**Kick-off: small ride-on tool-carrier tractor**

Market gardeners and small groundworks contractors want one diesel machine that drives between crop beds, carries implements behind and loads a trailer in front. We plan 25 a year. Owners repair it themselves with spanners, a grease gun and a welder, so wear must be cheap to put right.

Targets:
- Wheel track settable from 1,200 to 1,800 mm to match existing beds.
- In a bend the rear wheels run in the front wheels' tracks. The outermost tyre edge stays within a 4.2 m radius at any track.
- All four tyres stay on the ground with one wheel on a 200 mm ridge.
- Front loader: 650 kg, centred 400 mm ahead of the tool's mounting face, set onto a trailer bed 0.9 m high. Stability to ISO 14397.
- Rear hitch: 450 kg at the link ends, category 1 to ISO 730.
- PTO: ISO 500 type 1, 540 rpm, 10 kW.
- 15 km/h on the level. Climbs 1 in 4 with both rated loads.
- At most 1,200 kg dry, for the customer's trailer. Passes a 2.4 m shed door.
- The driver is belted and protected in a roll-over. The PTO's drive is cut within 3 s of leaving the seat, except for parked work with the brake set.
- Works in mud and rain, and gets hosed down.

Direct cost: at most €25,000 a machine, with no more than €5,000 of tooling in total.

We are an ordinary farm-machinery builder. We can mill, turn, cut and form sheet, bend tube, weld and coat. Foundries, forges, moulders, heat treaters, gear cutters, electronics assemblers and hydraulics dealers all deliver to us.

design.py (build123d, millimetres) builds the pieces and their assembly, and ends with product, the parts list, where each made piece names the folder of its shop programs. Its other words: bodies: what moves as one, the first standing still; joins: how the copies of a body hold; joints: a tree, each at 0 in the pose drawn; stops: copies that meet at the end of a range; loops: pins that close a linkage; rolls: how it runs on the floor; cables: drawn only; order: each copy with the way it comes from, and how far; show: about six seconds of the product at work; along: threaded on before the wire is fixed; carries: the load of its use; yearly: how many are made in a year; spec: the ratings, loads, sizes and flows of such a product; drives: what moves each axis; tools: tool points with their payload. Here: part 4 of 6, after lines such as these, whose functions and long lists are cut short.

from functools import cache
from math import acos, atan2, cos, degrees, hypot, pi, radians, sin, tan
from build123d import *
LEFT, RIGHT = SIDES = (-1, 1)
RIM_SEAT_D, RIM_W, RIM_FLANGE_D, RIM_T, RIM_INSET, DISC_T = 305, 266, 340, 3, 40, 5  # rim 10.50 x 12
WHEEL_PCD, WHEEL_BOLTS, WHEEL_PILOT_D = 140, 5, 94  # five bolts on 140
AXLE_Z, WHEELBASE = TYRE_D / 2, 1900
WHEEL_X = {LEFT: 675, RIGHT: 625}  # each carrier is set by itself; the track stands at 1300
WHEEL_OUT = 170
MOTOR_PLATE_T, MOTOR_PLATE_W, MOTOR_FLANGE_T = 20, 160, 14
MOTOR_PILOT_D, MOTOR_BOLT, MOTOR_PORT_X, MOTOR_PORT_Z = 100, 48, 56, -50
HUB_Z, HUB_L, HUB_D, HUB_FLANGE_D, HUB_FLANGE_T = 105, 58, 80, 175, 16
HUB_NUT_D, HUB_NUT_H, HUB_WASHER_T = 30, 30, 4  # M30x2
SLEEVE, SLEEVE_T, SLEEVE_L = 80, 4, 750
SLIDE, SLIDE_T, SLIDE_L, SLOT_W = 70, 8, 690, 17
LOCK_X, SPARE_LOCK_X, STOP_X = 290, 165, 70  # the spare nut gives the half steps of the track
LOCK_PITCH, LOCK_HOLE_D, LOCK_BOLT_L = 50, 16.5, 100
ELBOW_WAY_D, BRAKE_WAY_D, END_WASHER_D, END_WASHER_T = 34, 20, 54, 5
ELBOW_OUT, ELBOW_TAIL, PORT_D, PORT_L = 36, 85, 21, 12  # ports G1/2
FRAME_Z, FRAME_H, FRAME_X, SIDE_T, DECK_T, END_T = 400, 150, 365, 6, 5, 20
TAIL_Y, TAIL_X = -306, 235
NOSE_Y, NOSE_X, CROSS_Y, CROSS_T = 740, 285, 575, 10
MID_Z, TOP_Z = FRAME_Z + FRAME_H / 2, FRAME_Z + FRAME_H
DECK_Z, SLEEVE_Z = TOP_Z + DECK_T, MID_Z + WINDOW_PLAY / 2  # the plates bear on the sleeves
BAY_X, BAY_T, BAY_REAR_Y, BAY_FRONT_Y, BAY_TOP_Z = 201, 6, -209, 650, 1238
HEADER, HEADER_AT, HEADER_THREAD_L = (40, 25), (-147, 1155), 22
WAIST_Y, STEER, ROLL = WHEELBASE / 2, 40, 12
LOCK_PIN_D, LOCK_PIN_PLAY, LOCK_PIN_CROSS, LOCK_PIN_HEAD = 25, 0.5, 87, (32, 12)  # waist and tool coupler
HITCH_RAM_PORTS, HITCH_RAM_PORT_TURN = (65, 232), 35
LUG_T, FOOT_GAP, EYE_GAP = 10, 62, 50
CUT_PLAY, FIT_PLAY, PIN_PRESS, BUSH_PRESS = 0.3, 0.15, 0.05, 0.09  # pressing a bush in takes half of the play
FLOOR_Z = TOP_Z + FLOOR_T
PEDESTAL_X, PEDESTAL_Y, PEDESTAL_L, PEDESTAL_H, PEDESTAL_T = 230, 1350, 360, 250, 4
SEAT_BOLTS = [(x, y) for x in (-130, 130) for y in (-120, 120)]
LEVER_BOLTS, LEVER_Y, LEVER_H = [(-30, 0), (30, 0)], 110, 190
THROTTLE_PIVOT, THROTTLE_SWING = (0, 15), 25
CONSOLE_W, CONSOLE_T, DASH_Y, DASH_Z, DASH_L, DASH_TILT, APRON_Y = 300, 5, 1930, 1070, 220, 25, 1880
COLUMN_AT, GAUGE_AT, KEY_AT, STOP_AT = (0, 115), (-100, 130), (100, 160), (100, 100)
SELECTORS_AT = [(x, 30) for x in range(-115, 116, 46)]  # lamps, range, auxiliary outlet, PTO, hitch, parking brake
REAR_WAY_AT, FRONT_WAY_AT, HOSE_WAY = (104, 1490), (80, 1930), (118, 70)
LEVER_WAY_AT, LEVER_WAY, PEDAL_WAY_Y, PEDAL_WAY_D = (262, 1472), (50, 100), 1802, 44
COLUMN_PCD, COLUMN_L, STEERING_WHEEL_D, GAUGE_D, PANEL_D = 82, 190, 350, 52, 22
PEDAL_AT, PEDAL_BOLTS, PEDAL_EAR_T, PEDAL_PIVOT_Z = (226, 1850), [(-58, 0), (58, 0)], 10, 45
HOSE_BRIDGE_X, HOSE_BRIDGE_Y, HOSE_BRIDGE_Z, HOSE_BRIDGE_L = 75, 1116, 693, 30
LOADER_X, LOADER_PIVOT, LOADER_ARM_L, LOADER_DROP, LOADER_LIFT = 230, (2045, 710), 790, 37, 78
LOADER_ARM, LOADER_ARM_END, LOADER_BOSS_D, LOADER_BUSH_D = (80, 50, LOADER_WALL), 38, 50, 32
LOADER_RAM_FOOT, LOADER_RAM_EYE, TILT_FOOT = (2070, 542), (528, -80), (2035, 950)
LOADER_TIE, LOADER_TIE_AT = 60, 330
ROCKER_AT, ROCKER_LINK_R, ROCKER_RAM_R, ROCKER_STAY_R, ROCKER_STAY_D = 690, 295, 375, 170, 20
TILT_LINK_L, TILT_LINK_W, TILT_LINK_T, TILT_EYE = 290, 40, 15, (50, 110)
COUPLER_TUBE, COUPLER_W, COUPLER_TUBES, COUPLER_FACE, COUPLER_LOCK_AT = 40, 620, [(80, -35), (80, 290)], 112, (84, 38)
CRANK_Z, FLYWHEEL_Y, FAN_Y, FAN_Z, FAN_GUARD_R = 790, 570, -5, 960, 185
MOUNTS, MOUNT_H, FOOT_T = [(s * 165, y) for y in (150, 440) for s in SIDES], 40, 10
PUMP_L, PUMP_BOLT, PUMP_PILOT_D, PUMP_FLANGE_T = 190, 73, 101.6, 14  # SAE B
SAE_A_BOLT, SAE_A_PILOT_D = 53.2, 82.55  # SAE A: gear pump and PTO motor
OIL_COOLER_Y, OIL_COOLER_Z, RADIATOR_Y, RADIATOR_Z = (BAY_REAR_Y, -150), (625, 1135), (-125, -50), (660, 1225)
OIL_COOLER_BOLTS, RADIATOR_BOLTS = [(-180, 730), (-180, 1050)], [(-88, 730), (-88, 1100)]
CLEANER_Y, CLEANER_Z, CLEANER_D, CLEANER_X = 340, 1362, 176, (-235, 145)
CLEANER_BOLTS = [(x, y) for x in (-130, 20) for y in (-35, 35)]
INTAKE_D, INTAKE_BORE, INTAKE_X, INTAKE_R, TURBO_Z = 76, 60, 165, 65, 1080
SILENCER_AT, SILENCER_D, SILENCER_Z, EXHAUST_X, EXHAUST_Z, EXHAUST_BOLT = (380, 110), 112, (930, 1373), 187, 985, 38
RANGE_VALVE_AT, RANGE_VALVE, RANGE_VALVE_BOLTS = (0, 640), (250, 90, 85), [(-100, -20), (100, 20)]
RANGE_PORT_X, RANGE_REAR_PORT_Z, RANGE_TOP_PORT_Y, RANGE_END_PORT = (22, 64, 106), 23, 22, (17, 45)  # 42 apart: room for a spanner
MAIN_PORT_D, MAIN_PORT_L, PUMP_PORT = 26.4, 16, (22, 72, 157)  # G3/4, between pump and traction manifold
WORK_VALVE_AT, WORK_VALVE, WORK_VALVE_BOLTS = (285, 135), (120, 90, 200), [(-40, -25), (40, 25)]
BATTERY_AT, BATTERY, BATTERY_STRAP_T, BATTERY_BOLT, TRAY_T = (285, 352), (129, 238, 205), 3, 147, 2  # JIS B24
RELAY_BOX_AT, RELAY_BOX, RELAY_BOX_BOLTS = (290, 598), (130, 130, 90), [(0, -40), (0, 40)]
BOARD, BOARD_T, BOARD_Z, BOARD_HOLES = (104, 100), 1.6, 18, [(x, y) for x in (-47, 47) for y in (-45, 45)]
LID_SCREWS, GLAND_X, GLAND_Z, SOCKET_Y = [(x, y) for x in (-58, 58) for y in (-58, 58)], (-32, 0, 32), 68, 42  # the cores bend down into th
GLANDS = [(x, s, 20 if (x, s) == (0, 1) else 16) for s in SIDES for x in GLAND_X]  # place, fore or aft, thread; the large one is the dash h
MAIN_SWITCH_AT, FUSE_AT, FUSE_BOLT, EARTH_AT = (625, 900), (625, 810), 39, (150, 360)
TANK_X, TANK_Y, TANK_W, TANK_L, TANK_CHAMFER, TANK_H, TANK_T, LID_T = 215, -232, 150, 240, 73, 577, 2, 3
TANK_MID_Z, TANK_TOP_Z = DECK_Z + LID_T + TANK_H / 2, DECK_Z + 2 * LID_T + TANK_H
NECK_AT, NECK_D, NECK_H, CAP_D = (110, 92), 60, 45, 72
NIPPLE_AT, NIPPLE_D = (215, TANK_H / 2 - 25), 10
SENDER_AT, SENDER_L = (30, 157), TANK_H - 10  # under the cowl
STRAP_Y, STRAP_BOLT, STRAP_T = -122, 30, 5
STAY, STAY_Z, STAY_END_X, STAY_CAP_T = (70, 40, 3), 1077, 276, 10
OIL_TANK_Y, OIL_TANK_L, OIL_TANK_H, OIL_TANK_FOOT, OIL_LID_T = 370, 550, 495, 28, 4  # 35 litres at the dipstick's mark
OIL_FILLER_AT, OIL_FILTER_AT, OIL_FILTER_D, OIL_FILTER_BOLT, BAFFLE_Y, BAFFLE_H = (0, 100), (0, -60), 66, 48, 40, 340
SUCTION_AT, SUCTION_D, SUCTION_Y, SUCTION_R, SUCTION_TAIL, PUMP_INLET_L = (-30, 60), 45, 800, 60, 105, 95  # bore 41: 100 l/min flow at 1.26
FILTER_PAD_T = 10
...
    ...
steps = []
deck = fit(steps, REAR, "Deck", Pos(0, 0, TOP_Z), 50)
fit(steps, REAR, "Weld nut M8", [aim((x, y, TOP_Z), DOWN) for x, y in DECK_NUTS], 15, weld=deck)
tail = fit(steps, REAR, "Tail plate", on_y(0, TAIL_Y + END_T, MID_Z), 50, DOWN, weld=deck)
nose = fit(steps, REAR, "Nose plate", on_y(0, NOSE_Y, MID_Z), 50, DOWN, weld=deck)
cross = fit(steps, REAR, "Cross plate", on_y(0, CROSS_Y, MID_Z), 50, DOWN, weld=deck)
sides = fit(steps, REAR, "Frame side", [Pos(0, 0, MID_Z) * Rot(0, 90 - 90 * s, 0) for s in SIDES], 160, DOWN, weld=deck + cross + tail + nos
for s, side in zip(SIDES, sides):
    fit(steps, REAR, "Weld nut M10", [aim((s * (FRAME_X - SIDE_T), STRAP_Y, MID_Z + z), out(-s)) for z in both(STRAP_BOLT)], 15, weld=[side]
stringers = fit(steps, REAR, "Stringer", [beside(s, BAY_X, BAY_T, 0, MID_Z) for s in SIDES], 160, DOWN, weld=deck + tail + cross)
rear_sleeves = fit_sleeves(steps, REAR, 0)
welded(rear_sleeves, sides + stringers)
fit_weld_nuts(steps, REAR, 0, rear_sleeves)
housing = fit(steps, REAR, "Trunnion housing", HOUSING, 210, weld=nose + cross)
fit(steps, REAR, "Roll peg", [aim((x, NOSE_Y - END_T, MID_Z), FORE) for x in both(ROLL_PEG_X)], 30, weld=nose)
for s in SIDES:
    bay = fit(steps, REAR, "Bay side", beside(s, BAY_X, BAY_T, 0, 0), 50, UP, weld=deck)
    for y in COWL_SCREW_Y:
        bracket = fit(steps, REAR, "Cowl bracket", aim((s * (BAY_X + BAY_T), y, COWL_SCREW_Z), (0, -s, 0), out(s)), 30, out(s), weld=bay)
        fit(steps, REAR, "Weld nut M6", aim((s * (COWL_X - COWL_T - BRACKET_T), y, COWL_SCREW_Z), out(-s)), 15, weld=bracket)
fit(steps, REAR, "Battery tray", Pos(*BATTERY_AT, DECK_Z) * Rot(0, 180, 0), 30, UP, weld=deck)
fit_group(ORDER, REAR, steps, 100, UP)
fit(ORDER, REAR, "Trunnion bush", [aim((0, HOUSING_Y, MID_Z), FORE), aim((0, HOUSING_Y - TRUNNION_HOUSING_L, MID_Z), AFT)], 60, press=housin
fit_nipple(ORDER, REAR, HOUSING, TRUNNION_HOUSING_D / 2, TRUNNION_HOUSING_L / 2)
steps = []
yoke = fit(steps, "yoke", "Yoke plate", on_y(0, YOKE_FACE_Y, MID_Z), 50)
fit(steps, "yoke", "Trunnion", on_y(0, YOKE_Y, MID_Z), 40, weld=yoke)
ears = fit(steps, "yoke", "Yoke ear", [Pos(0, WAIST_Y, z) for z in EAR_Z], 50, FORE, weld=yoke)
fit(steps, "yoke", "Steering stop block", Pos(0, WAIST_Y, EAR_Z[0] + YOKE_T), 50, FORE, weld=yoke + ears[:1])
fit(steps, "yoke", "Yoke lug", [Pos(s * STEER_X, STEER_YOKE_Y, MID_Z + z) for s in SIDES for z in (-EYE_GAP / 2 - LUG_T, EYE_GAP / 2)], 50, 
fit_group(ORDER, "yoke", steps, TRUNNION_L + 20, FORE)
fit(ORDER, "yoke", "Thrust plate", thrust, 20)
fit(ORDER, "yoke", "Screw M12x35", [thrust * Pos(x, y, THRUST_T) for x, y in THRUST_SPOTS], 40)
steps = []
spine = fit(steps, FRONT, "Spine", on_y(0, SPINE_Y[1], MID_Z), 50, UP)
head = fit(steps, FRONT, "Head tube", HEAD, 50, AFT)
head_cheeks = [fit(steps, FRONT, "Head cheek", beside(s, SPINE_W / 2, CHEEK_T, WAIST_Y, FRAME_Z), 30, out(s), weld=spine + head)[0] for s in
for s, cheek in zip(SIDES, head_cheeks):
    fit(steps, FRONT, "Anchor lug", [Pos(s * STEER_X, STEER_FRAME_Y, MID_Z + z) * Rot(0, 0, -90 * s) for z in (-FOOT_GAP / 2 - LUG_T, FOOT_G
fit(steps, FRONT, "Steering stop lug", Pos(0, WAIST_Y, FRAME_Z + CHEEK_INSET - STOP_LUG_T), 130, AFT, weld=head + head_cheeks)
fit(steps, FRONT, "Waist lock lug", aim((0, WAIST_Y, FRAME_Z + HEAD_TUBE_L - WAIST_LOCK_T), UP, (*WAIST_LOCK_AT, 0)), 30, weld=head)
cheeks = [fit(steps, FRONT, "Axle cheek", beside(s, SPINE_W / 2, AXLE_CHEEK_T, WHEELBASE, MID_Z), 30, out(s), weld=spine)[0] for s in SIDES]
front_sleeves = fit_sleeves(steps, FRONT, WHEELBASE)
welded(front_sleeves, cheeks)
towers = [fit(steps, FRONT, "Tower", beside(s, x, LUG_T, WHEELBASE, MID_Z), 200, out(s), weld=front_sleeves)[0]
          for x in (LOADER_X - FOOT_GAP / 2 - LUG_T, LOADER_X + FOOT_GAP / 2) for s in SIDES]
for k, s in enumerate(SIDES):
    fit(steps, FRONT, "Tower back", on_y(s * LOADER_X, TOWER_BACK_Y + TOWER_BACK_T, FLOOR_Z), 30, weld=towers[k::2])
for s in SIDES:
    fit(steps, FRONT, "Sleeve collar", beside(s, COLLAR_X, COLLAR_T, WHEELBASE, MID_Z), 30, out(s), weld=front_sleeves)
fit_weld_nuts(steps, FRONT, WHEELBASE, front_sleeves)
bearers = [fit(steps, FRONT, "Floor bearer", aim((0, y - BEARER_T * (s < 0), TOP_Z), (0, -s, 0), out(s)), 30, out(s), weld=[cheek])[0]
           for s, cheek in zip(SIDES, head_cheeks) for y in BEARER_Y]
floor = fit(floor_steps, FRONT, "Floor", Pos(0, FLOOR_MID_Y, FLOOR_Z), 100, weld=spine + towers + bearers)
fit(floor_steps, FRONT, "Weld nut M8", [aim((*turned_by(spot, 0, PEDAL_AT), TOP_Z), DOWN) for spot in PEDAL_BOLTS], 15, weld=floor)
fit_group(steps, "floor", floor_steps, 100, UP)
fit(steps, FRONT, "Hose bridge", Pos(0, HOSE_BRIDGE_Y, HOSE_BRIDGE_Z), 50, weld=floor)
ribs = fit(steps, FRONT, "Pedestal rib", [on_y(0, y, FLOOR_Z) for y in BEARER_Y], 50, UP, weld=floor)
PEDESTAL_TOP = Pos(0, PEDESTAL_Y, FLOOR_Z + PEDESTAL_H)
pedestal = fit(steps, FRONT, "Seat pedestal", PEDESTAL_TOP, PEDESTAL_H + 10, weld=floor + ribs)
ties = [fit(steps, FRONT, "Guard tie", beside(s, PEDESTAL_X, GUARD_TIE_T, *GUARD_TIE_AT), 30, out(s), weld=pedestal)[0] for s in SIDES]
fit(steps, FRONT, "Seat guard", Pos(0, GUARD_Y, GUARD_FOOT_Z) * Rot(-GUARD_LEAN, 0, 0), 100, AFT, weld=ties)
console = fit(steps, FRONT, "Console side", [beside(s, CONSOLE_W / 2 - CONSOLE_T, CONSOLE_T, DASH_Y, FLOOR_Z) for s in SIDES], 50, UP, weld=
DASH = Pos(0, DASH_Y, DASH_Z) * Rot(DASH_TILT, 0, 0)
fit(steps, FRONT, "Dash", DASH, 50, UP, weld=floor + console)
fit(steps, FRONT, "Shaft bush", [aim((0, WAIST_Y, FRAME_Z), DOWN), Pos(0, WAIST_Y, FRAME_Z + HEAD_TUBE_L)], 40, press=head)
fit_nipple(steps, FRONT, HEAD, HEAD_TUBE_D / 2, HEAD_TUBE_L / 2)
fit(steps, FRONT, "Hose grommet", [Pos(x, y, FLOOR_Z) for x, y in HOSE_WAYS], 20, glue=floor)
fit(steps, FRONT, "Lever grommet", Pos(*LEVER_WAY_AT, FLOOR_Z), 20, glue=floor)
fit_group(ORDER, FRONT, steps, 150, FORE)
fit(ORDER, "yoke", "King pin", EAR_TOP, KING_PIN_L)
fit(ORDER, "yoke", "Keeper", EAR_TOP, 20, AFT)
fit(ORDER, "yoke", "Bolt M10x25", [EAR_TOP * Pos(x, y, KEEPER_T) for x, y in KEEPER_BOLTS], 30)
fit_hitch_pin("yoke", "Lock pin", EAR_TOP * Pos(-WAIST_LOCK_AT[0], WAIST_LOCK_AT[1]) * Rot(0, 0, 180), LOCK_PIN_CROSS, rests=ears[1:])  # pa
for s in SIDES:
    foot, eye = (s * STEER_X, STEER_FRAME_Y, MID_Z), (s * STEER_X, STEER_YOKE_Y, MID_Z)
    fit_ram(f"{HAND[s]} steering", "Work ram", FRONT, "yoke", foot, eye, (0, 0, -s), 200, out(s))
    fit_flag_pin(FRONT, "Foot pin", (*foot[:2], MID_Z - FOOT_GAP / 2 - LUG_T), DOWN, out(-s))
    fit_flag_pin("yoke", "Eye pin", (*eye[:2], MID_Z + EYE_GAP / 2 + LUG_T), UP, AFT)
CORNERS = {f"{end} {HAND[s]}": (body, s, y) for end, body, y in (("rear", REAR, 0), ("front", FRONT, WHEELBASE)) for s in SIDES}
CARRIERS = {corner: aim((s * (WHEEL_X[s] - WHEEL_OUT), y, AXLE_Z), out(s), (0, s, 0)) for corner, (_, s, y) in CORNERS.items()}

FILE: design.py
for corner, (frame, s, y) in CORNERS.items():
    at, body, wheel, steps = CARRIERS[corner], f"{corner} carrier", f"{corner} wheel", []
    back = at * Pos(0, 0, -MOTOR_PLATE_T)
    plate = fit(steps, body, "Motor plate", back, 50)
    fit(steps, body, "Motor box", back, 50, out(-s), weld=plate)
    fit(steps, body, "Carrier tube", back * Pos(*SLIDE_AT), 50, out(-s), weld=plate)
    fit_unit(steps, [(body, "Wheel motor", at), (wheel, "Motor shaft", at)], 330, out(-s))
    fit(steps, body, "Bolt M12x35", [at * Pos(*spot) for spot in MOTOR_BOLTS], 40)
    fit(steps, body, "Hose elbow", [at * Pos(k * MOTOR_PORT_X, 0, MOTOR_PORT_Z) * Rot(0, 90 * k, 0) for k in SIDES], 30)
    fit(steps, wheel, "Wheel hub", at * Pos(0, 0, HUB_Z), 100)
    fit(steps, wheel, "Hub washer", at * Pos(0, 0, HUB_Z + HUB_L), 45)
    fit(steps, wheel, "Hub nut", at * Pos(0, 0, HUB_Z + HUB_L + HUB_WASHER_T), 40)  # 500 N m
    fit_group(ORDER, body, steps, SLIDE_L, out(s))
    fit(ORDER, frame, "Stop bolt", aim((s * STOP_X, y + s * (SLEEVE + WELD_NUTS[16][1]), SLEEVE_Z), (0, s, 0)), 26)
    # The lock bolt goes through a hole in the tube's lower wall, and presses its upper wall against the sleeve; then its jam nut is run up.
    # The tube is drawn in the middle of its play, so the bolt has half a turn to go, and the nut stands one turn back
    lock, steps = (s * LOCK_X, y + s * SLEEVE / 2), []
    fit(steps, f"{corner} lock", "Lock bolt", aim((*lock, SLEEVE_Z + SLIDE / 2 - SLIDE_T - LOCK_BOLT_L), DOWN), 30)
    fit(steps, f"{corner} lock", "Lock bolt nut", aim((*lock, SLEEVE_Z - SLEEVE / 2 - WELD_NUTS[16][1] - PITCH[16]), DOWN), LOCK_BOLT_L, UP)
    fit_group(ORDER, f"{corner} lock", steps, LOCK_BOLT_L, DOWN)


def fit_from_below(piece, at, spots):
    """Bolts that go up through the deck into a unit."""
    fit(ORDER, REAR, piece, [aim((at[0] + x, at[1] + y, TOP_Z), DOWN) for x, y in spots], 30)


# 5. Valves, engine and pumps, coolers
steps, TRACTION = [], Pos(*RANGE_VALVE_AT, DECK_Z)
fit(steps, REAR, "Range valve", TRACTION, 50)
for at, way, d, _ in RANGE_PORTS:
    if d == MAIN_PORT_D:
        fit(steps, REAR, "Main elbow", TRACTION * aim(at, way, (0, way[0], 0)), 20)
    else:
        fit(steps, REAR, "Hose elbow" if way == UP else "Hose tail", TRACTION * aim(at, way, out(RIGHT)), 20)
fit_group(ORDER, "traction manifold", steps, 700, UP)
fit_from_below("Bolt M8x20", RANGE_VALVE_AT, RANGE_VALVE_BOLTS)
fit(ORDER, REAR, "Work valve", Pos(*WORK_VALVE_AT, DECK_Z), 200, out(RIGHT))
fit_from_below("Bolt M8x20", WORK_VALVE_AT, WORK_VALVE_BOLTS)
fit(ORDER, REAR, "Bolt M8x12", Pos(*EARTH_AT, DECK_Z), 20)
fit(ORDER, REAR, "Engine mount", [Pos(x, y, DECK_Z) for x, y in MOUNTS], 30)
fit(ORDER, REAR, "Nut M10", [aim((x, y, TOP_Z), DOWN) for x, y in MOUNTS], 20)
steps = []
fit_unit(steps, [(REAR, "Engine", Pos(0, 0, CRANK_Z)), ("fan", "Fan", aim((0, FAN_Y, FAN_Z), AFT))], 50, UP)
PUMP = aim((0, FLYWHEEL_Y, CRANK_Z), FORE, (-1, 0, 0))
fit(steps, REAR, "Drive pump", PUMP, 30)
fit(steps, REAR, "Bolt M12x35", [PUMP * Pos(x, 0, PUMP_FLANGE_T) for x in both(PUMP_BOLT)], 40)
fit(steps, REAR, "Gear pump", PUMP * Pos(0, 0, PUMP_L), 30)
fit(steps, REAR, "Main tail", [PUMP * aim(port, FORE, UP) for port in PUMP_PORTS], 20)
fit(steps, REAR, "Bolt M10x30", [PUMP * Pos(0, y, PUMP_L + PUMP_FLANGE_T) for y in both(SAE_A_BOLT)], 35)
fit_group(ORDER, "engine and pumps", steps, 700, UP)
fit(ORDER, REAR, "Nut M10", [Pos(x, y, DECK_Z + MOUNT_H + FOOT_T) for x, y in MOUNTS], 20)
for piece, y, z, bolts in (("Radiator", RADIATOR_Y, RADIATOR_Z, RADIATOR_BOLTS), ("Oil cooler", OIL_COOLER_Y, OIL_COOLER_Z, OIL_COOLER_BOLTS)):
    fit(ORDER, REAR, piece, Pos(0, y[0], z[0]), 200, AFT)
    fit(ORDER, REAR, "Bolt M8x16", [aim((s * (BAY_X + BAY_T), *spot), out(s)) for s in SIDES for spot in bolts], 20)
fit(ORDER, REAR, "Header", on_x(0, *HEADER_AT), 100, UP)
fit(ORDER, REAR, "Bolt M12x25", [aim((s * (BAY_X + BAY_T), *HEADER_AT), out(s)) for s in SIDES], 30)
GRILLE = on_y(0, BAY_REAR_Y, GRILLE_Z[0])
fit(ORDER, REAR, "Grille", GRILLE, 100)
fit(ORDER, REAR, "Bolt M8x16", [GRILLE * Pos(x, z, GRILLE_T) for x, z in GRILLE_SCREWS], 20)

# 6. Battery, main switch, feed fuse and relay box
fit(ORDER, REAR, "Battery", Pos(*BATTERY_AT, DECK_Z + TRAY_T), [(0, 0, 40), (200, 0, 0)])
fit(ORDER, REAR, "Battery strap", Pos(*BATTERY_AT, DECK_Z), 220)
fit(ORDER, REAR, "Bolt M8x16", [Pos(BATTERY_AT[0], BATTERY_AT[1] + y, DECK_Z + BATTERY_STRAP_T) for y in both(BATTERY_BOLT)], 20)
MAIN_SWITCH = aim((BAY_X + BAY_T, *MAIN_SWITCH_AT), out(RIGHT))
fit(ORDER, REAR, "Main switch", MAIN_SWITCH, 50)
fit(ORDER, REAR, "Panel nut", MAIN_SWITCH * Pos(0, 0, -BAY_T) * Rot(180, 0, 0), 40)
FUSE = on_x(BAY_X + BAY_T, *FUSE_AT)
fit(ORDER, REAR, "Feed fuse", FUSE, 30)
fit(ORDER, REAR, "Bolt M6x12", [FUSE * Pos(0, y, FUSE_EAR_T) for y in both(FUSE_BOLT)], 30)
steps, BOX = [], Pos(*RELAY_BOX_AT, DECK_Z)
fit(steps, REAR, "Relay box", BOX, 50)
for x, s, d in GLANDS:
    fit(steps, REAR, "Cable gland" if d == 16 else "Harness gland", BOX * aim((x, s * RELAY_BOX[1] / 2, GLAND_Z), (0, s, 0)), 15)
fit(steps, REAR, "Interlock board", BOX * Pos(0, 0, BOARD_Z), 90)
fit(steps, REAR, "Board screw", [BOX * Pos(x, y, BOARD_Z + BOARD_T) for x, y in BOARD_HOLES], 85)
fit(steps, REAR, "Relay box lid", BOX * Pos(0, 0, RELAY_BOX[2]), 20)
fit(steps, REAR, "Lid screw", [BOX * Pos(x, y, RELAY_BOX[2] + 4) for x, y in LID_SCREWS], 20)
fit_group(ORDER, "relay box", steps, 200, out(RIGHT))
fit_from_below("Bolt M6x12", RELAY_BOX_AT, RELAY_BOX_BOLTS)

# 7. Fuel tanks and oil tank: welded, leak tested, coated
for s in SIDES:
    steps, flip = [], Rot(0, 90 - 90 * s, 0)
    tank = Pos(s * TANK_X, TANK_Y, TANK_MID_Z) * flip
    inner = fit(steps, REAR, "Tank inner shell", tank, 50, UP)
    outer = fit(steps, REAR, "Tank outer shell", tank, 50, out(s), weld=inner)
    fit(steps, REAR, "Tank floor", Pos(s * TANK_X, TANK_Y, DECK_Z + LID_T * (s < 0)) * flip, 30, DOWN, weld=inner + outer)
    lid = fit(steps, REAR, "Tank lid", Pos(s * TANK_X, TANK_Y, TANK_TOP_Z - LID_T * (s > 0)) * flip, 30, UP, weld=inner + outer)
    neck = Pos(s * (TANK_X + NECK_AT[0]), TANK_Y + NECK_AT[1], TANK_TOP_Z)
    fit(steps, REAR, "Filler neck", neck, 30, weld=lid)
    fit(steps, REAR, "Fuel nipple", [aim((s * TANK_X, TANK_Y + NIPPLE_AT[0], TANK_MID_Z + z), out(-s)) for z in both(NIPPLE_AT[1])], 20, weld=inner)
    fit(steps, REAR, "Tank strap", beside(s, FRAME_X, STRAP_T, STRAP_Y, MID_Z), 30, out(s), weld=outer)
    end = aim((s * BRIDGE_X, STAY_Y, STAY_Z), out(s), (0, s, 0))
    stay = fit(steps, REAR, "Tank stay", end * Pos(0, 0, STAY_CAP_T), 30, AFT, weld=outer)
    fit(steps, REAR, "Stay cap", end, 30, out(-s), weld=stay)
    fit(steps, REAR, "Stay end", end * Pos(0, 0, STAY_CAP_T + STAY_L - STAY[1] / 2) * Rot(-45, 0, 0), 30, weld=stay)
    sender = Pos(s * (TANK_X + SENDER_AT[0]), TANK_Y + SENDER_AT[1], TANK_TOP_Z)
    fit(steps, REAR, "Weld nut M16", sender, 15, weld=lid)
    fit(steps, REAR, "Fuel sender", sender * Pos(0, 0, WELD_NUTS[16][1]), SENDER_L + 10)
    fit(steps, REAR, "Filler cap", neck * Pos(0, 0, NECK_H), 30)
    fit_group(ORDER, f"{HAND[s]} fuel tank", steps, 300, out(s))
    fit(ORDER, REAR, "Bolt M10x20", [aim((s * (FRAME_X + STRAP_T), STRAP_Y, MID_Z + z), out(s)) for z in both(STRAP_BOLT)], 25)
steps, OIL_TANK = [], Pos(OIL_TANK_X, OIL_TANK_Y, DECK_Z)
bottom = fit(steps, REAR, "Oil tank floor", OIL_TANK, 50)
shells = []
for turn, tail_piece in ((0, "Suction nipple"), (180, "Drain boss")):
    shell = OIL_TANK * Pos(0, 0, LID_T) * Rot(0, 0, turn)
    shells += fit(steps, REAR, "Oil tank shell", shell, 30, way_of(shell, (1, 0, 0)), weld=bottom + shells)
    fit(steps, REAR, tail_piece, shell * aim((SUCTION_AT[0], OIL_TANK_L / 2, SUCTION_AT[1]), FORE, (1, 0, 0)) * Rot(0, 0, -SUCTION_RISE), 20, weld=shells[-1:])
fit(steps, REAR, "Oil tank baffle", OIL_TANK * on_y(0, BAFFLE_Y, LID_T), OIL_TANK_H, UP, weld=bottom + shells)
lid = fit(steps, REAR, "Oil tank lid", OIL_TANK * Pos(0, 0, LID_T + OIL_TANK_H), 30, weld=shells)
OIL_TANK_TOP = Pos(OIL_TANK_X, OIL_TANK_Y, OIL_TANK_TOP_Z)
fit(steps, REAR, "Filler neck", OIL_TANK_TOP * Pos(*OIL_FILLER_AT), 30, weld=lid)
fit(steps, REAR, "Filter pad", OIL_TANK_TOP * Pos(*OIL_FILTER_AT), 30, weld=lid)
fit(steps, REAR, "Dipstick cap", OIL_TANK_TOP * Pos(*OIL_FILLER_AT, NECK_H), 180)
fit_group(ORDER, "oil tank", steps, 200, out(LEFT))
fit(ORDER, REAR, "Bolt M8x16", [OIL_TANK * Pos(x, y, LID_T) for x, y in OIL_TANK_BOLTS], 20)
FILTER = OIL_TANK_TOP * Pos(*OIL_FILTER_AT, FILTER_PAD_T)
fit(ORDER, REAR, "Return filter", FILTER, 170)
fit(ORDER, REAR, "Bolt M6x16", [FILTER * Pos(x, 0, 8) for x in both(OIL_FILTER_BOLT)], 50)

# 8. Engine cover with the air cleaner; silencer
steps, CLEANER = [], Pos(0, CLEANER_Y, CLEANER_Z)
fit(steps, REAR, "Engine cover", Pos(0, COVER_MID_Y, COVER_TOP_Z), 50)
fit(steps, REAR, "Air cleaner", CLEANER, 30)
fit(steps, REAR, "Bolt M8x16", [aim((x, CLEANER_Y + y, COVER_TOP_Z - COVER_T), DOWN) for x, y in CLEANER_BOLTS], 20)
fit_group(ORDER, "engine cover", steps, 100, UP)
fit(ORDER, REAR, "Bolt M6x12", [aim((s * COVER_X, y, COVER_SCREW_Z), out(s)) for s in SIDES for y in COVER_SCREW_Y], 20)
steps = []
hose = fit(steps, REAR, "Intake hose", CLEANER * Pos(INTAKE_X, 0, 0), 30, press=["Air cleaner-1", "Engine-1"])  # pushed on its spigots and squeezed by the clips
fit(steps, REAR, "Hose clip", [on_x(INTAKE_X + 16, CLEANER_Y, z) * Rot(0, 0, 90) for z in (CLEANER_Z, TURBO_Z)], 30, out(LEFT), clamp=hose)
fit_group(ORDER, "intake hose", steps, 150, out(RIGHT))
silencer = fit(ORDER, REAR, "Silencer", Pos(*SILENCER_AT, EXHAUST_Z), 200, out(RIGHT))
fit(ORDER, REAR, "Bolt M8x25", [aim((EXHAUST_X + 8, SILENCER_AT[1] + y, EXHAUST_Z), out(RIGHT)) for y in both(EXHAUST_BOLT)], [(40, 0, 0), (0, 0, -90), (300, 0, 0)])
fit(ORDER, REAR, "Rain cap", Pos(*SILENCER_AT, SILENCER_Z[1] + TAIL_PIPE_L - 36), 50, clamp=silencer)

# 9. Roll bar with its lamps and the auxiliary outlet
for s in SIDES:
    steps = []
    foot = fit(steps, REAR, "Roll bar foot", Pos(s * BAR_FOOT_X, BAR_Y, DECK_Z), 30)
    leg = fit(steps, REAR, "Roll bar leg", aim((s * BAR_FOOT_X, BAR_Y, BAR_FOOT_Z), UP, out(s)), 30, weld=foot)
    fit(steps, REAR, "Roll bar cleat", on_y(s * BAR_FOOT_X, NOSE_Y + BAR_FOOT_T, 0), 30, FORE, weld=foot + leg)
    fit(steps, REAR, "Crush sleeve", [on_y(s * BAR_X, BAR_Y, z) for z in BAR_BOLT_Z], 50, weld=leg)
    fit_group(ORDER, f"{HAND[s]} roll bar leg", steps, 200, UP)
    spots = [(s * BAR_FOOT_X + x, BAR_Y + BAR_FOOT_BOLT_Y) for x in both(BAR_FOOT_BOLT)]
    fit(ORDER, REAR, "Bolt M12x35", [Pos(x, y, BAR_FOOT_Z) for x, y in spots], [(0, 0, 200), (0, 250, 0)])
    fit(ORDER, REAR, "Nut M12", [aim((x, y, TOP_Z), DOWN) for x, y in spots], 25)
    fit(ORDER, REAR, "Bolt M12x30", [aim((s * BAR_FOOT_X, NOSE_Y + BAR_FOOT_T, z), FORE) for z in CLEAT_BOLT_Z], 35)
steps = []
hoop = fit(steps, REAR, "Roll bar hoop", Pos(0, BAR_Y - BAR, BAR_HOOP_Z), 50)
fit(steps, REAR, "Crush sleeve", [on_y(x, BAR_Y - BAR, z) for x in both(BAR_X) for z in BAR_BOLT_Z], 50, weld=hoop)
fit_group(ORDER, "roll bar hoop", steps, 300, UP)
LAMP_FACE_Y, OUTLETS = BAR_Y + BAR / 2 + LAMP_PLATE_T, {}
for s in SIDES:
    steps = []
    fit(steps, REAR, "Lamp plate", aim((s * BAR_X, LAMP_FACE_Y - LAMP_PLATE_T * (s < 0), BAR_KNEE_Z), (0, -s, 0), out(s)), 30, FORE)
    lamp = aim((s * (BAR_X + LAMP_AT[0]), LAMP_FACE_Y, LAMP_AT[1]), FORE, (-1, 0, 0))
    fit(steps, REAR, "Work lamp", lamp, 30)
    fit(steps, REAR, "Bolt M6x16", [lamp * Pos(x, y, -LAMP_PLATE_T) * Rot(180, 0, 0) for x, y in LAMP_BOLTS], 20)
    outlet = OUTLETS[s] = aim((s * (BAR_X + OUTLET_AT[0]), LAMP_FACE_Y, OUTLET_AT[1]), FORE, (-1, 0, 0))
    fit(steps, REAR, "Outlet block" if s == LEFT else "Return block", outlet, 30)
    fit(steps, REAR, "Bolt M6x16", [outlet * Pos(-s * 14, y, -LAMP_PLATE_T) * Rot(180, 0, 0) for y in both(OUTLET_BOLT)], 20)
    fit(steps, REAR, "Outlet fitting", outlet * aim((0, -25, 28), AFT), 20)
    fit_group(ORDER, f"{HAND[s]} lamp", steps, 100, FORE)
    fit(ORDER, REAR, "Bolt M12x100", [aim((s * BAR_X, BAR_Y - 1.5 * BAR, z), AFT) for z in BAR_BOLT_Z], 110)
    fit(ORDER, REAR, "Nut M12", [aim((s * BAR_X, LAMP_FACE_Y, z), FORE) for z in BAR_BOLT_Z], 25)

# 10. PTO, built aside; then the hitch plate with it, and the cowl over the posts' ties
PTO = on_y(0, TAIL_Y, MID_Z)
steps = []
stub = fit(steps, "pto", "PTO stub", PTO, 50)
bearings = []
for z, way in zip(PTO_BEARING_Z, (FORE, AFT)):
    seat = PTO * Pos(0, 0, z + PTO_BEARING[2] / 2)
    bearings.append(fit_unit(steps, [(REAR, "Bearing outer ring", seat), ("pto", "Bearing inner ring", seat)], 150, way))
    JOINS.append([bearings[-1][1], stub[0], "press"])
    if way == FORE:
        fit(steps, REAR, "Bearing spacer", PTO * Pos(0, 0, (sum(PTO_BEARING_Z) + PTO_BEARING[2]) / 2), 170)
pto_steps = []
fit(pto_steps, REAR, "PTO housing", PTO, 50)
fit_group(pto_steps, "PTO stub", steps, 90, AFT)
cover = fit(pto_steps, REAR, "PTO cover", PTO * Pos(0, 0, PTO_NOSE_L), 140)
fit(pto_steps, REAR, "Screw M5x20", [PTO * Pos(x, y, PTO_NOSE_L + PTO_COVER_T) for x, y in PTO_COVER_SCREWS], 25)
fit(pto_steps, REAR, "Shaft seal", PTO * Pos(0, 0, PTO_NOSE_L + PTO_COVER_T - PTO_SEAL[2] / 2), 130, press=cover)
PTO_MOTOR = PTO * Pos(0, 0, -PTO_BODY_L)
fit_unit(pto_steps, [(REAR, "PTO motor", PTO_MOTOR), ("pto", "PTO motor shaft", PTO_MOTOR)], 70, FORE)
fit(pto_steps, REAR, "Screw M12x35", [PTO_MOTOR * Pos(x, y, -PUMP_FLANGE_T) * Rot(180, 0, 0) for x, y in PTO_MOTOR_BOLTS], 40)
steps = []
plate = fit(steps, REAR, "Hitch plate", PTO, 50)
fit(steps, REAR, "Post pad", [on_y(x, HITCH_Y, TOP_Z + PAD_H / 2) for x in both(POST_MID_X)], 30, weld=plate)
fit(steps, REAR, "PTO shield", Pos(0, HITCH_Y - PTO_SHIELD_L / 2, PTO_SHIELD_Z), 50, AFT, weld=plate)
POST_TIES = [Pos(x, HEADER_AT[0], POST_BOX_Z[1]) for x in both(POST_MID_X)]

for at in POST_TIES:
    box = fit(steps, REAR, "Post box", Pos(at.position.X, POST_BOX_Y, POST_BOX_Z[0]), 50, FORE, weld=plate)
    fit(steps, REAR, "Post tie", at, 30, FORE, weld=plate + box)
clevises = {}
for s, piece in ((LEFT, "Link clevis"), (RIGHT, "Ram clevis")):
    clevises[s] = fit(steps, REAR, piece, [beside(s, HITCH_X + x, CLEVIS_T, *LINK_PIVOT) for x in (-BALL_W / 2 - 0.5 - CLEVIS_T, BALL_W / 2 + 0.5)], 100, AFT, weld=plate)
fit(steps, REAR, "Hanger ear", [beside(s, HANGER_X - EAR_T, EAR_T, ROCK_Y + HANGER_BOLT[0], ROCK_Z + HANGER_BOLT[1]) for s in SIDES], 30, AFT, weld=plate)
fit(steps, REAR, "Coupling bridge", Pos(0, HITCH_Y, STAY_Z), 100, AFT, weld=plate)
fit_group(steps, "PTO", pto_steps, 160, FORE)
fit(steps, REAR, "Screw M8x65", [PTO_MOTOR * Pos(x, y) * Rot(180, 0, 0) for x, y in PTO_SCREWS], 70)
fit(steps, REAR, "Bolt M8x20", PTO * Pos(*PTO_TOP_BOLT, HITCH_T), 25)
fit_group(ORDER, "hitch plate", steps, 250, AFT)
fit(ORDER, REAR, "Washer", [PTO * Pos(x, z, HITCH_T) for x, z in HITCH_BOLTS], 20)
fit(ORDER, REAR, "Hitch bolt", [PTO * Pos(x, z, HITCH_T + 3) for x, z in HITCH_BOLTS], 40)
fit(ORDER, REAR, "Bolt M12x30", [at * Pos(0, 0, POST_TIE_T) for at in POST_TIES], 35)
fit(ORDER, REAR, "Screw M10x16", [aim((s * (BRIDGE_X - BRIDGE_T), STAY_Y, STAY_Z), out(-s)) for s in SIDES], 75)
steps = []
band = fit(steps, REAR, "Cowl band", Pos(0, 0, COWL_Z[0]), 50)
fit(steps, REAR, "Cowl top", Pos(0, 0, COWL_Z[1] - COWL_T), 30, weld=band)
fit_group(ORDER, "cowl", steps, 200, UP)
fit(ORDER, REAR, "Bolt M6x12", [aim((s * COWL_X, y, COWL_SCREW_Z), out(s)) for s in SIDES for y in COWL_SCREW_Y], 20)

# 11. Lift ram; then the rockshaft in its cross tube
HITCH_RAM_AT = fit_ram("hitch", "Hitch ram", REAR, "rockshaft", (HITCH_X, *RAM_FOOT), (HITCH_X, *RAM_EYE_AT), (1, 0, 0), 150, (0, -0.6, 0.8))
CLEVIS_X = HITCH_X + BALL_W / 2 + 0.5 + CLEVIS_T
fit_hitch_pin(REAR, "Hitch ram pin", aim((CLEVIS_X, *RAM_FOOT), out(RIGHT), UP), RAM_PIN_CROSS, clevises[RIGHT][1:], further=[(0, 0, 65), (0, -250, 0)])
RAM_TAIL, RAM_ELBOW = (HITCH_RAM_AT * aim(hitch_ram_port(HITCH_RAM_PORT_X, z), hitch_ram_port(1, 0), UP) * Rot(0, 0, 80) for z in HITCH_RAM_PORTS)
fit(ORDER, "hitch barrel", "Hose tail", RAM_TAIL, 20)
fit(ORDER, "hitch barrel", "Hose elbow", RAM_ELBOW, 20)
steps = []
ROCK_TUBE = aim((0, ROCK_Y, ROCK_Z), out(RIGHT), DOWN)
tube = fit(steps, REAR, "Cross tube", ROCK_TUBE, 50)
eyes, outer_arms = [], {}
for s in SIDES:
    fit(steps, REAR, "Top link lug", beside(s, TOP_LINK_GAP / 2, TOP_LINK_T, ROCK_Y, ROCK_Z), 100, out(s), weld=tube)
    hanger = fit(steps, REAR, "Hanger", beside(s, HANGER_X, LUG_T, ROCK_Y, ROCK_Z), 30, out(s), weld=tube)
    eyes.append(fit(steps, REAR, "Bearing eye", aim((s * (HANGER_X + LUG_T), ROCK_Y, ROCK_Z), out(s)), 30, weld=hanger))
    fit(steps, REAR, "Hanger foot", aim((s * POST_MID_X, HITCH_Y, FOOT_BOLT_Z), AFT, out(s)), 30, DOWN, weld=hanger)
for s, eye in zip(SIDES, eyes):
    fit(steps, REAR, "Shaft bush", aim((s * (HANGER_X + LUG_T + ROCK_EYE_L), ROCK_Y, ROCK_Z), out(s)), 40, press=eye)
fit_nipple(steps, REAR, ROCK_TUBE, ROCK_TUBE_D / 2)
fit(steps, "rockshaft", "Rockshaft", on_x(0, ROCK_Y, ROCK_Z), 2 * ROCKSHAFT_END)
for s in SIDES:
    pair = []
    hub = fit(pair, "rockshaft", "Arm hub", beside(s, ARM_IN_X + LUG_T, ARM_GAP, ROCK_Y, ROCK_Z), 30)
    fit(pair, "rockshaft", "Lift arm", beside(s, ARM_IN_X, LUG_T, ROCK_Y, ROCK_Z), 30, out(-s), weld=hub)
    outer_arms[s] = fit(pair, "rockshaft", "Lift arm", beside(s, ARM_OUT_X - LUG_T, LUG_T, ROCK_Y, ROCK_Z), 30, out(s), weld=hub)
    fit_group(steps, f"{HAND[s]} arms", pair, 90, out(s))
    fit(steps, "rockshaft", "End washer", aim((s * ARM_OUT_X, ROCK_Y, ROCK_Z), out(s)), 20)
    fit(steps, "rockshaft", "Bolt M12x25", aim((s * (ARM_OUT_X + END_WASHER_T), ROCK_Y, ROCK_Z), out(s)), 30)
fit_group(ORDER, "rockshaft", steps, 150, AFT)
fit(ORDER, REAR, "Screw M12x25", [aim((x, HITCH_Y - HANGER_FOOT_T, FOOT_BOLT_Z), AFT) for x in both(POST_MID_X)], 30)
for s in SIDES:
    bolt = (ROCK_Y + HANGER_BOLT[0], ROCK_Z + HANGER_BOLT[1])
    fit(ORDER, REAR, "Fitted bolt", aim((s * (HANGER_X + LUG_T), *bolt), out(s)), [(s * 57, 0, 0), (0, 0, 150)])
    fit(ORDER, REAR, "Nut M20", aim((s * (HANGER_X - EAR_T), *bolt), out(-s), UP), 30)

# 12. Lower links and lift rods
fit_hitch_pin("rockshaft", "Hitch ram pin", aim((ARM_OUT_X, *RAM_EYE_AT), out(RIGHT), UP) * Rot(0, 0, 60), RAM_PIN_CROSS, outer_arms[RIGHT])
COUPLINGS = [on_y(x, HITCH_Y - BRIDGE_T, STAY_Z) for x in both(COUPLING_X)]
for at in COUPLINGS:
    fit_unit(ORDER, [(REAR, "Quick coupling", at), (REAR, "Coupling plug", at * Pos(0, 0, COUPLING_L))], 40, AFT)
    fit(ORDER, REAR, "Panel nut", at * Pos(0, 0, -BRIDGE_T) * Rot(180, 0, 0), 40)
PARKED, KNUCKLES, SWIVELS = {}, {}, {}
for s in SIDES:
    body, steps = f"{HAND[s]} link", []
    side_view = on_x(s * HITCH_X, *LINK_PIVOT) * Rot(0, 0, 180 + LINK_DROP)  # x along the link, y down, z to the right
    bar = fit(steps, body, "Lower link", side_view * Rot(90 * s, 0, 0), 50, UP)
    for end in (side_view, side_view * Pos(LINK_L, 0, s * LINK_OFFSET) * Rot(0, 0, 180)):
        eye = fit_unit(steps, [(body, "Ball end", end), (body, "Hitch ball", end)], 30, way_of(end, (-1, 0, 0)))
        welded(eye[:1], bar)
    stand = on_x(s * FORK_X, *FORK_AT) * Rot(0, 0, LINK_DROP)
    lug = fit(steps, body, "Link lug", stand, 30, way_of(stand, FORE), weld=bar)
    PARKED[s] = side_view * aim((PARKING_AT, 0, s * (LINK_OFFSET + LINCH_HEAD - LINK_T / 2)), (0, -1, 0), (0, 0, -s))
    fit(steps, body, "Implement linchpin", PARKED[s], 50, out(-s), clamp=bar)  # held by its sprung ring
    fit_group(ORDER, body, steps, 100, AFT)
    fit_hitch_pin(REAR, "Hitch pin", aim((s * CLEVIS_X, *LINK_PIVOT), out(s), UP) * Rot(0, 0, s * 60), HITCH_PIN_CROSS, clevises[s][1:])
    body, steps = f"{HAND[s]} lift rod", []
    along = heading(FORK_AT, ARM_TIP_AT)
    top = aim((s * HITCH_X, *ARM_TIP_AT), along, out(s))
    knuckle = top * Pos(0, 0, -UPPER_FORK_L)
    rod = knuckle * Rot(0, -degrees(ROD_SPLAY), 0)
    fit(steps, body, "Lift rod" if s == LEFT else "Levelling rod", rod * Pos(0, 0, -ROD_L / 2), 50)
    fit(steps, body, "Lock nut", rod * Pos(0, 0, FORK_L - ROD_L), 70, way_of(rod, DOWN))
    SWIVELS[s] = rod * Pos(0, 0, FORK_BLOCK_H / 2 - FORK_L)
    for owner, piece, middle, fork, slant in ((f"{HAND[s]} knuckle", "Knuckle strap", "Swivel block", rod * Rot(0, 0, 90), 0),
                                              (body, "Lower strap", "Fork block", rod * Pos(0, 0, -ROD_L) * Rot(0, 180, 0), ROD_SPLAY)):
        fork_steps = []
        nut = fit(fork_steps, owner, middle, fork * Pos(0, 0, -FORK_L), 30)
        for x in both((STRAP_GAP + FORK_T) / 2):
            fit(fork_steps, owner, piece, fork * on_x(x, 0, -x * tan(slant)), 30, way_of(fork, (x / abs(x), 0, 0)), weld=nut)
        fit_group(steps, f"{HAND[s]} {piece.split()[0].lower()} fork", fork_steps, 60, way_of(fork))
    swivel = rod * Pos(0, 0, SWIVEL_END - ROD_L / 2)
    fit(steps, body, "Swivel washer", swivel, 30, way_of(rod, (1, 0, 0)))
    fit(steps, body, "Screw M12x25", swivel * Pos(0, 0, END_WASHER_T), 30)
    upper, fork_steps = f"{HAND[s]} upper fork", []
    across = KNUCKLES[s] = knuckle * aim((0, 0, 0), (0, s, 0), (-s, 0, 0))  # z along the knuckle's pin
    tongue = fit(fork_steps, upper, "Knuckle tongue", across, 30)
    for k in SIDES:
        fit(fork_steps, upper, "Upper strap", top * on_x(k * (UPPER_GAP + FORK_T) / 2, 0, 0), 30, way_of(top, (k, 0, 0)), weld=tongue)
    fit_group(steps, upper, fork_steps, 60, list(along))
    fit_hitch_pin(upper, "Fork pin", across * Pos(0, 0, STRAP_GAP / 2 + FORK_T + FORK_PLAY) * Rot(0, 0, 90), FORK_PIN_CROSS, tongue, steps)
    fit_group(ORDER, body, steps, 150, AFT)
    fit_hitch_pin("rockshaft", "Hitch pin", aim((s * ARM_OUT_X, *ARM_TIP_AT), out(s), UP), HITCH_PIN_CROSS, outer_arms[s])
    fit_hitch_pin(f"{HAND[s]} link", "Fork pin", aim((s * (FORK_X + FORK_PIN_HEAD_X), *FORK_AT), out(s), (0, -along.Z, along.Y)), FORK_PIN_CROSS, lug)

# 13. Driver's place
fit(ORDER, FRONT, "Seat", PEDESTAL_TOP, [(0, 250, 150), (900, 0, 0)])
fit(ORDER, FRONT, "Bolt M8x16", [PEDESTAL_TOP * aim((x, y, -PEDESTAL_T), DOWN) for x, y in SEAT_BOLTS], [(0, 0, -130), (0, -400, 0)])
LEVER = on_x(PEDESTAL_X, PEDESTAL_Y + LEVER_Y, FLOOR_Z + LEVER_H)
fit(ORDER, FRONT, "Loader valve", LEVER, 100)
fit(ORDER, FRONT, "Bolt M8x16", [LEVER * aim((x, y, -PEDESTAL_T), DOWN) for x, y in LEVER_BOLTS], [(-30, 0, 0), (0, 300, 0)])
THROTTLE = aim((-PEDESTAL_X, PEDESTAL_Y + LEVER_Y, FLOOR_Z + LEVER_H), out(LEFT), AFT)
fit_unit(ORDER, [(FRONT, "Throttle housing", THROTTLE), ("throttle", "Throttle lever", THROTTLE * Pos(*THROTTLE_PIVOT))], 100, out(LEFT))
fit(ORDER, FRONT, "Bolt M8x16", [THROTTLE * aim((x, y, -PEDESTAL_T), DOWN) for x, y in LEVER_BOLTS], [(30, 0, 0), (0, 300, 0)])
PEDAL = Pos(*PEDAL_AT, FLOOR_Z)
fit_unit(ORDER, [(FRONT, "Pedal valve", PEDAL), ("pedal", "Treadle", PEDAL * Pos(0, 0, PEDAL_PIVOT_Z))], 100, UP)
fit(ORDER, FRONT, "Bolt M8x20", [PEDAL * Pos(x, y, PEDAL_EAR_T) for x, y in PEDAL_BOLTS], 80)
for piece, spot in (("Instrument", GAUGE_AT), ("Key switch", KEY_AT), ("Stop button", STOP_AT), *[("Selector switch", spot) for spot in SELECTORS_AT]):
    fit(ORDER, FRONT, piece, DASH * Pos(*spot), 60)
    fit(ORDER, FRONT, "Instrument nut" if piece == "Instrument" else "Panel nut", DASH * aim((*spot, -CONSOLE_T), DOWN), [way_of(DASH, (0, 0, -55)), (0, 250, 0)])
COLUMN = DASH * Pos(*COLUMN_AT)
fit(ORDER, FRONT, "Steering unit", COLUMN * Pos(0, 0, -CONSOLE_T), 200, way_of(DASH, FORE))
fit_unit(ORDER, [(FRONT, "Steering column", COLUMN), ("steering wheel", "Steering wheel", COLUMN * Pos(0, 0, COLUMN_L))], 50, way_of(DASH))
for x, y in COLUMN_BOLTS:
    fit(ORDER, FRONT, "Bolt M10x25", COLUMN * Pos(x, y, 6), [way_of(DASH, (0, 0, 65)), (8 * x, 0, 0)])

# 14. Loader; the bosses are bored after welding, and then take their bushes
def fit_bushes(steps, body, bosses):
    for place, boss in bosses:
        fit(steps, body, "Loader bush", place, 70, press=boss)
        fit_nipple(steps, body, place, (LOADER_BOSS_D - CUT_PLAY) / 2)


ARMS = on_x(0, *LOADER_PIVOT) * Rot(0, 0, -LOADER_DROP)  # x along the arms, z to the right
steps, bosses = [], []
tie = fit(steps, "loader", "Loader tie", ARMS * Pos(LOADER_TIE_AT, 0), 50)
for s in SIDES:
    arm = fit(steps, "loader", "Loader arm", ARMS * on_x(0, 0, s * LOADER_X), 30, out(s), weld=tie)
    for k in SIDES:
        fit(steps, "loader", "Lift lug", ARMS * Pos(*LOADER_RAM_EYE, s * LOADER_X + k * EYE_GAP / 2 - LUG_T * (k < 0)), 30, out(k), weld=arm)
    for along, nipple in ((0, 180), (ROCKER_AT, -90), (LOADER_ARM_L, 0)):
        place = ARMS * Pos(along, 0, s * LOADER_X) * Rot(0, 0, nipple)
        bosses.append((place, fit(steps, "loader", "Loader boss", place, 70, out(s), weld=arm)))
fit_bushes(steps, "loader", bosses)
fit_group(ORDER, "loader arms", steps, 200, FORE)
steps = []
tubes = fit(steps, "coupler", "Coupler tube", [on_x(0, *LOADER_TIP) * Pos(*spot) for spot in COUPLER_TUBES], 50)
for x in (LOADER_X - FOOT_GAP / 2 - LUG_T, LOADER_X + FOOT_GAP / 2):
    for s in SIDES:
        fit(steps, "coupler", "Coupler rib", beside(s, x, LUG_T, *LOADER_TIP), COUPLER_W / 2, out(s), weld=tubes)
fit_group(ORDER, "coupler", steps, 200, FORE)
ROCKER_WAY, TILT_LINK_WAY = heading(ROCKER_PIVOT, ROCKER_LINK_AT), heading(ROCKER_LINK_AT, TILT_EYE_AT)
for s in SIDES:
    middle, outer, rocker, link = s * LOADER_X, s * (LOADER_X + FOOT_GAP / 2 + LUG_T), f"{HAND[s]} rocker", f"{HAND[s]} tilt link"
    fit_flag_pin(FRONT, "Foot pin", (outer, *LOADER_PIVOT), out(s), DOWN)
    fit_flag_pin("coupler", "Foot pin", (outer, *LOADER_TIP), out(s), FORE)
    fit_ram(f"{HAND[s]} loader", "Work ram", FRONT, "loader", (middle, *LOADER_RAM_FOOT), (middle, *LOADER_EYE_AT), (1, 0, 0), 150, (0, 0.17, -0.985))
    fit_flag_pin(FRONT, "Foot pin", (outer, *LOADER_RAM_FOOT), out(s), DOWN)
    fit_flag_pin("loader", "Eye pin", (s * (LOADER_X + EYE_GAP / 2 + LUG_T), *LOADER_EYE_AT), out(s), way_of(ARMS, FORE))
    steps, place = [], aim((middle, *ROCKER_PIVOT), out(RIGHT), ROCKER_WAY)
    stay = fit(steps, rocker, "Rocker stay", place * Pos(ROCKER_STAY_R, 0), 30)
    for k in SIDES:
        fit(steps, rocker, "Rocker plate", place * Pos(0, 0, k * FOOT_GAP / 2 - LUG_T * (k < 0)), 30, out(k), weld=stay)
    fit_group(ORDER, rocker, steps, 100, list(ROCKER_WAY))
    fit_flag_pin(rocker, "Foot pin", (outer, *ROCKER_PIVOT), out(s), ROCKER_WAY)
    steps, place = [], aim((middle, *ROCKER_LINK_AT), out(RIGHT), TILT_LINK_WAY)
    bar = fit(steps, link, "Tilt link", place, 30)
    fit_bushes(steps, link, [(end, fit(steps, link, "Loader boss", end, 70, weld=bar)) for end in (place * Rot(0, 0, 180), place * Pos(TILT_LINK_L, 0))])
    fit_group(ORDER, link, steps, 150, list(-TILT_LINK_WAY))
    fit_flag_pin(rocker, "Foot pin", (outer, *ROCKER_LINK_AT), out(s), -ROCKER_WAY)
    fit_flag_pin("coupler", "Foot pin", (outer, *TILT_EYE_AT), out(s), UP)
    fit_ram(f"{HAND[s]} tilt", "Tilt ram", FRONT, rocker, (middle, *TILT_FOOT), (middle, *ROCKER_RAM_AT), out(-s), 150, (0, 0.6, 0.8))
    fit_flag_pin(FRONT, "Foot pin", (outer, *TILT_FOOT), out(s), DOWN)
    fit_flag_pin(rocker, "Foot pin", (outer, *ROCKER_RAM_AT), out(s), -ROCKER_WAY)
    fit_hitch_pin(f"{HAND[s]} tool pin", "Lock pin", aim((outer, *TOOL_PIN_AT), out(s), FORE), LOCK_PIN_CROSS)

# 15. Wheels
for corner, (_, s, y) in CORNERS.items():
    wheel, disc = f"{corner} wheel", CARRIERS[corner] * Pos(0, 0, WHEEL_OUT - RIM_INSET + DISC_T)
    fit_unit(ORDER, [(wheel, "Rim", CARRIERS[corner] * Pos(0, 0, WHEEL_OUT)), (wheel, "Tyre", on_x(s * WHEEL_X[s], y, AXLE_Z))], 200, out(s))
    fit(ORDER, wheel, "Wheel bolt", [disc * Pos(*spot) for spot in ring_of(WHEEL_PCD, WHEEL_BOLTS)], 30)


# ---------------------------------------------------------------- hoses and cables

RUBBER, RED, SLACK, BEND = "black rubber", "#c0281e rubber", "slack", 3.3
PUMP_HOSE, MAIN, WORK, SERVICE, PILOT, DASH_HARNESS, HARNESS, BOWDEN, WIRE, CORES = 24, 18, 14, 12, 10, 12, 8, 7, 5, 4  # outside diameters
CABLES = []


def lay(d, *way, finish=RUBBER):
    """Lays a hose or cable: a body, the corners that are tied to it, the next body, and so on. The corners under SLACK are a free bight, but still go with the body named before it."""
    bodies, corners = [], []
    for item in way:
        if not isinstance(item, str):
            bodies.append(body)
            corners.append(Vector(item))
        elif item != SLACK:
            body = item
    legs = [b - a for a, b in zip(corners, corners[1:])]
    turns = [0, *[max(tan(radians(a.get_angle(b)) / 2), 0.001) for a, b in zip(legs, legs[1:])], 0]
    through = [(bodies[0], corners[0], legs[0])]
    for k in range(1, len(legs)):
        before, after = legs[k - 1], legs[k]
        reach = turns[k] * min(BEND * d, 0.98 * before.length / (turns[k] + turns[k - 1]), 0.98 * after.length / (turns[k] + turns[k + 1]))
        through += [(bodies[k], corners[k] + leg.normalized() * (s * reach), leg) for s, leg in zip(SIDES, (before, after)) if s > 0 or reach > 1]
    through.append((bodies[-1], corners[-1], legs[-1]))
    CABLES.append({"d": d, "finish": finish, "through": [[body, [round(v, 1) for v in at], [round(v, 3) for v in leg.normalized()]] for body, at, leg in through]})


def spot_of(place, *local):
    return (place * Pos(*local)).position


# Layers: on the deck; behind the king pin, low and high; on the hose bridge, low and high; under the floor
LOW_Z, REAR_LOW_Z, REAR_HIGH_Z, BRIDGE_LOW_Z, BRIDGE_HIGH_Z, UNDER_Z = DECK_Z + RANGE_REAR_PORT_Z, 684, 885, HOSE_BRIDGE_Z + MAIN / 2, 728, TOP_Z - 18
REAR_WAY_Y, FRONT_WAY_Y, WAIST_TIE_Y = REAR_WAY_AT[1], FRONT_WAY_AT[1], WAIST_Y - 100


def over_waist(x):
    """A bow over the king pin, 420 long between its ties; steering and roll together draw them 330 apart at most."""
    bow = [(x, WAIST_Y + y, z) for y, z in ((-28, REAR_LOW_Z), (-20, 815), (90, 815), (98, BRIDGE_LOW_Z))]
    return (x, WAIST_TIE_Y, REAR_LOW_Z), SLACK, *bow, FRONT, (x, HOSE_BRIDGE_Y + 10, BRIDGE_LOW_Z)


def high_over_waist(x):
    """The thin lines' bow, above the other: 475 long, of which 370 are needed."""
    bow = [(x, WAIST_Y + y, z) for y, z in ((-50, REAR_HIGH_Z), (0, 940), (118, 940), (124, BRIDGE_HIGH_Z))]
    return (x, WAIST_TIE_Y, REAR_HIGH_Z), SLACK, *bow, FRONT, (x, HOSE_BRIDGE_Y + 14, BRIDGE_HIGH_Z)


def to_motor(corner, side, top_z):
    """From a bight, down past the carrier tube to the elbow on one side (fore or aft) of a wheel motor."""
    s = CORNERS[corner][1]
    tail = spot_of(CARRIERS[corner], side * s * (MOTOR_PORT_X + ELBOW_OUT), ELBOW_TAIL, MOTOR_PORT_Z)
    return f"{corner} carrier", (tail.X, tail.Y, top_z), tail


def to_brake(corner):
    s = CORNERS[corner][1]
    port = spot_of(CARRIERS[corner], 0, 55, MOTOR_PORT_Z)
    return f"{corner} carrier", port + (0, -s * 22, 110), port + (0, 0, 40), port


def ram_port(name, k, lead=0):
    return spot_of(RAMS[name]["place"], 0, WORK_RAM_PORT_Y + lead, WORK_RAM_PORTS[k])


VALVE_TOP_Z, WORK_X, WORK_TOP_Z = DECK_Z + RANGE_VALVE[2], WORK_VALVE_AT[0] - WORK_VALVE[0] / 2, DECK_Z + WORK_VALVE[2]
REAR_TAIL_Y, TOP_TAIL = RANGE_VALVE_AT[1] - RANGE_VALVE[1] / 2 - HOSE_TAIL_L, (RANGE_VALVE_AT[1] + RANGE_TOP_PORT_Y + ELBOW_TAIL, VALVE_TOP_Z + ELBOW_OUT)
GEAR_PUMP_Y = FLYWHEEL_Y + PUMP_L

# Closed drive circuit, 250 bar: pump, traction manifold, four motors; charge pressure lifts the brakes through the red lines.
# The pump's two hoses are arches, which let the engine move on its mounts. Each motor's lines have a bight, behind the tank or under the floor,
# that is at least 200 longer than the widest track asks.
for s in SIDES:
    rear, front = f"rear {HAND[s]}", f"front {HAND[s]}"
    tail = spot_of(PUMP, -s * PUMP_PORT[0], PUMP_PORT[1] + HOSE_TAIL_L, PUMP_PORT[2])
    end = spot_of(TRACTION, s * (RANGE_VALVE[0] / 2 + ELBOW_OUT), RANGE_END_PORT[0], RANGE_END_PORT[1] + ELBOW_TAIL)
    lay(PUMP_HOSE, REAR, tail, (tail.X, tail.Y, 995), (end.X, end.Y, 995), end)
    for d, x, y, to_wheel in zip((MAIN, SERVICE, MAIN), RANGE_PORT_X, (24, 48, 72), (to_motor(rear, -1, 560), to_brake(rear), to_motor(rear, 1, 560 if s == RIGHT else 470))):
        down = [(s * 346, y, 715), (s * 378, y, 650)] if d == MAIN else [(s * 346, y, 730), (s * (WHEEL_X[s] - 198), y, 560)]  # the red line hangs outermost
        lay(d, REAR, (s * x, REAR_TAIL_Y, LOW_Z), (s * x, y, LOW_Z), (s * 232, y, LOW_Z), SLACK, (s * 232, y, 880), (s * 346, y, 880), *down, *to_wheel,
            finish=RUBBER if d == MAIN else RED)
    for d, x, bow, lane, low, y, high, to_wheel in ((MAIN, RANGE_PORT_X[0], 10, 58, 394, 1610, 640, to_motor(front, -1, 640)),
                                                    (MAIN, RANGE_PORT_X[1], 30, 80, 416, 1550, 700, to_motor(front, 1, 700)),
                                                    (SERVICE, RANGE_PORT_X[2], 47, 100, 436, 1580, 670, ((s * 380, WHEELBASE - s * 22, 670), *to_brake(front)))):
        lay(d, REAR, (s * x, *TOP_TAIL), (s * x, TOP_TAIL[0] + 20, TOP_TAIL[1]), (s * bow, WAIST_TIE_Y - 20, REAR_LOW_Z), *over_waist(s * bow), (s * bow, 1160, BRIDGE_LOW_Z),
            (s * lane, 1400, BRIDGE_LOW_Z), (s * lane, REAR_WAY_Y, BRIDGE_LOW_Z), (s * lane, REAR_WAY_Y, low), SLACK, (s * lane, 1740, low), (s * (lane + 125), 1740, low),
            (s * (lane + 125), y, low), (s * 345, y, low), (s * 345, y, high), *to_wheel, finish=RUBBER if d == MAIN else RED)
for s in SIDES:  # the pedal swings the pump through the upper pair; the lower pair is its feed from the charge pump, and its return
    for k, port in enumerate((((s * 55, 655, CRANK_Z + 85), (s * 100, 655, CRANK_Z + 85), (s * 100, 760, CRANK_Z + 85)),
                              ((s * 72, 742, CRANK_Z + 56), (s * 118, 742, CRANK_Z + 56), (s * 118, 800, CRANK_Z + 70)))):
        bow, lane, y, z = s * (22 + 12 * k), 123 + 6 * s, REAR_WAY_Y - 14 * k, 462 - 12 * k
        lay(PILOT, REAR, *port, (bow, WAIST_TIE_Y - 25, REAR_HIGH_Z), *high_over_waist(bow), (bow, 1160, BRIDGE_HIGH_Z), (bow, 1240, 762 - 12 * k), (lane, 1400, 762 - 12 * k),
            (lane, y, 762 - 12 * k), (lane, y, z),
            (PEDAL_AT[0] + 6 * s, 1700, z), (PEDAL_AT[0] + 6 * s, PEDAL_WAY_Y + 12 * k - 6, z), (PEDAL_AT[0] + 6 * s, PEDAL_WAY_Y + 12 * k - 6, FLOOR_Z))
# The brake and range valves drain into the pump's case, and that through the filter into the tank
lay(PILOT, REAR, (-RANGE_VALVE[0] / 2, 615, 610), (-165, 615, 610), (-150, 625, 760), (-56, 625, 760))
CASE_DRAIN = spot_of(FILTER, 35, 35, 25)
lay(WORK, REAR, (-56, 620, 820), (-150, 620, 820), (-184, 530, 920), (-184, 520, CASE_DRAIN.Z), CASE_DRAIN + (62, 62, 0), CASE_DRAIN)
lay(BOWDEN, REAR, (-165, 300, 900), (-190, 300, 900), (-190, 480, 1030), (-125, 600, 1030), (-110, 790, 1030), (-50, WAIST_TIE_Y - 35, REAR_HIGH_Z), *high_over_waist(-50),
    (-50, 1160, BRIDGE_HIGH_Z), (-145, 1400, 735), (-150, 1450, 720), (-180, 1460, 650), (-245, 1460, 650), spot_of(THROTTLE, 0, -30, 15))  # throttle

# Work circuit, 195 bar: tank, gear pump, work manifold, cooler, filter. It drives the PTO, the auxiliary outlet, and the hitch through the two couplings;
# to lower the hitch the manifold opens both sides of its ram to the tank, so the implement sinks by its weight and floats on the ground.
SUCTION = Pos(0, SUCTION_Y, CRANK_Z) * Rot(0, 180 - SUCTION_RISE, 0)  # x runs from the gear pump to the tank's elbow
SUCTION_L = -(OIL_TANK_X + SUCTION_AT[0]) / cos(radians(SUCTION_RISE))
lay(SUCTION_D + 10, REAR, spot_of(SUCTION, SUCTION_L - SUCTION_TAIL), spot_of(SUCTION, PUMP_INLET_L))
lay(26, REAR, spot_of(SUCTION, 190, 0, -20), (-175, 722, 815), (-72, 722, 815))  # branch to the charge pump
WORK_PORT_Y, WORK_PORT_Z = (108, 155), range(600, 721, 40)
lay(MAIN, REAR, (48, GEAR_PUMP_Y + 35, CRANK_Z), (188, GEAR_PUMP_Y + 35, CRANK_Z), (188, 560, CRANK_Z), (188, 440, 850), (192, 270, 850), (245, 160, 850), (245, 160, WORK_TOP_Z))


def from_work_valve(row):
    """From the forward column of ports, along the bay side."""
    return REAR, *[(x, y, WORK_PORT_Z[row]) for x, y in ((WORK_X, WORK_PORT_Y[1]), (165, WORK_PORT_Y[1]), (188, 560), (188, 690))]
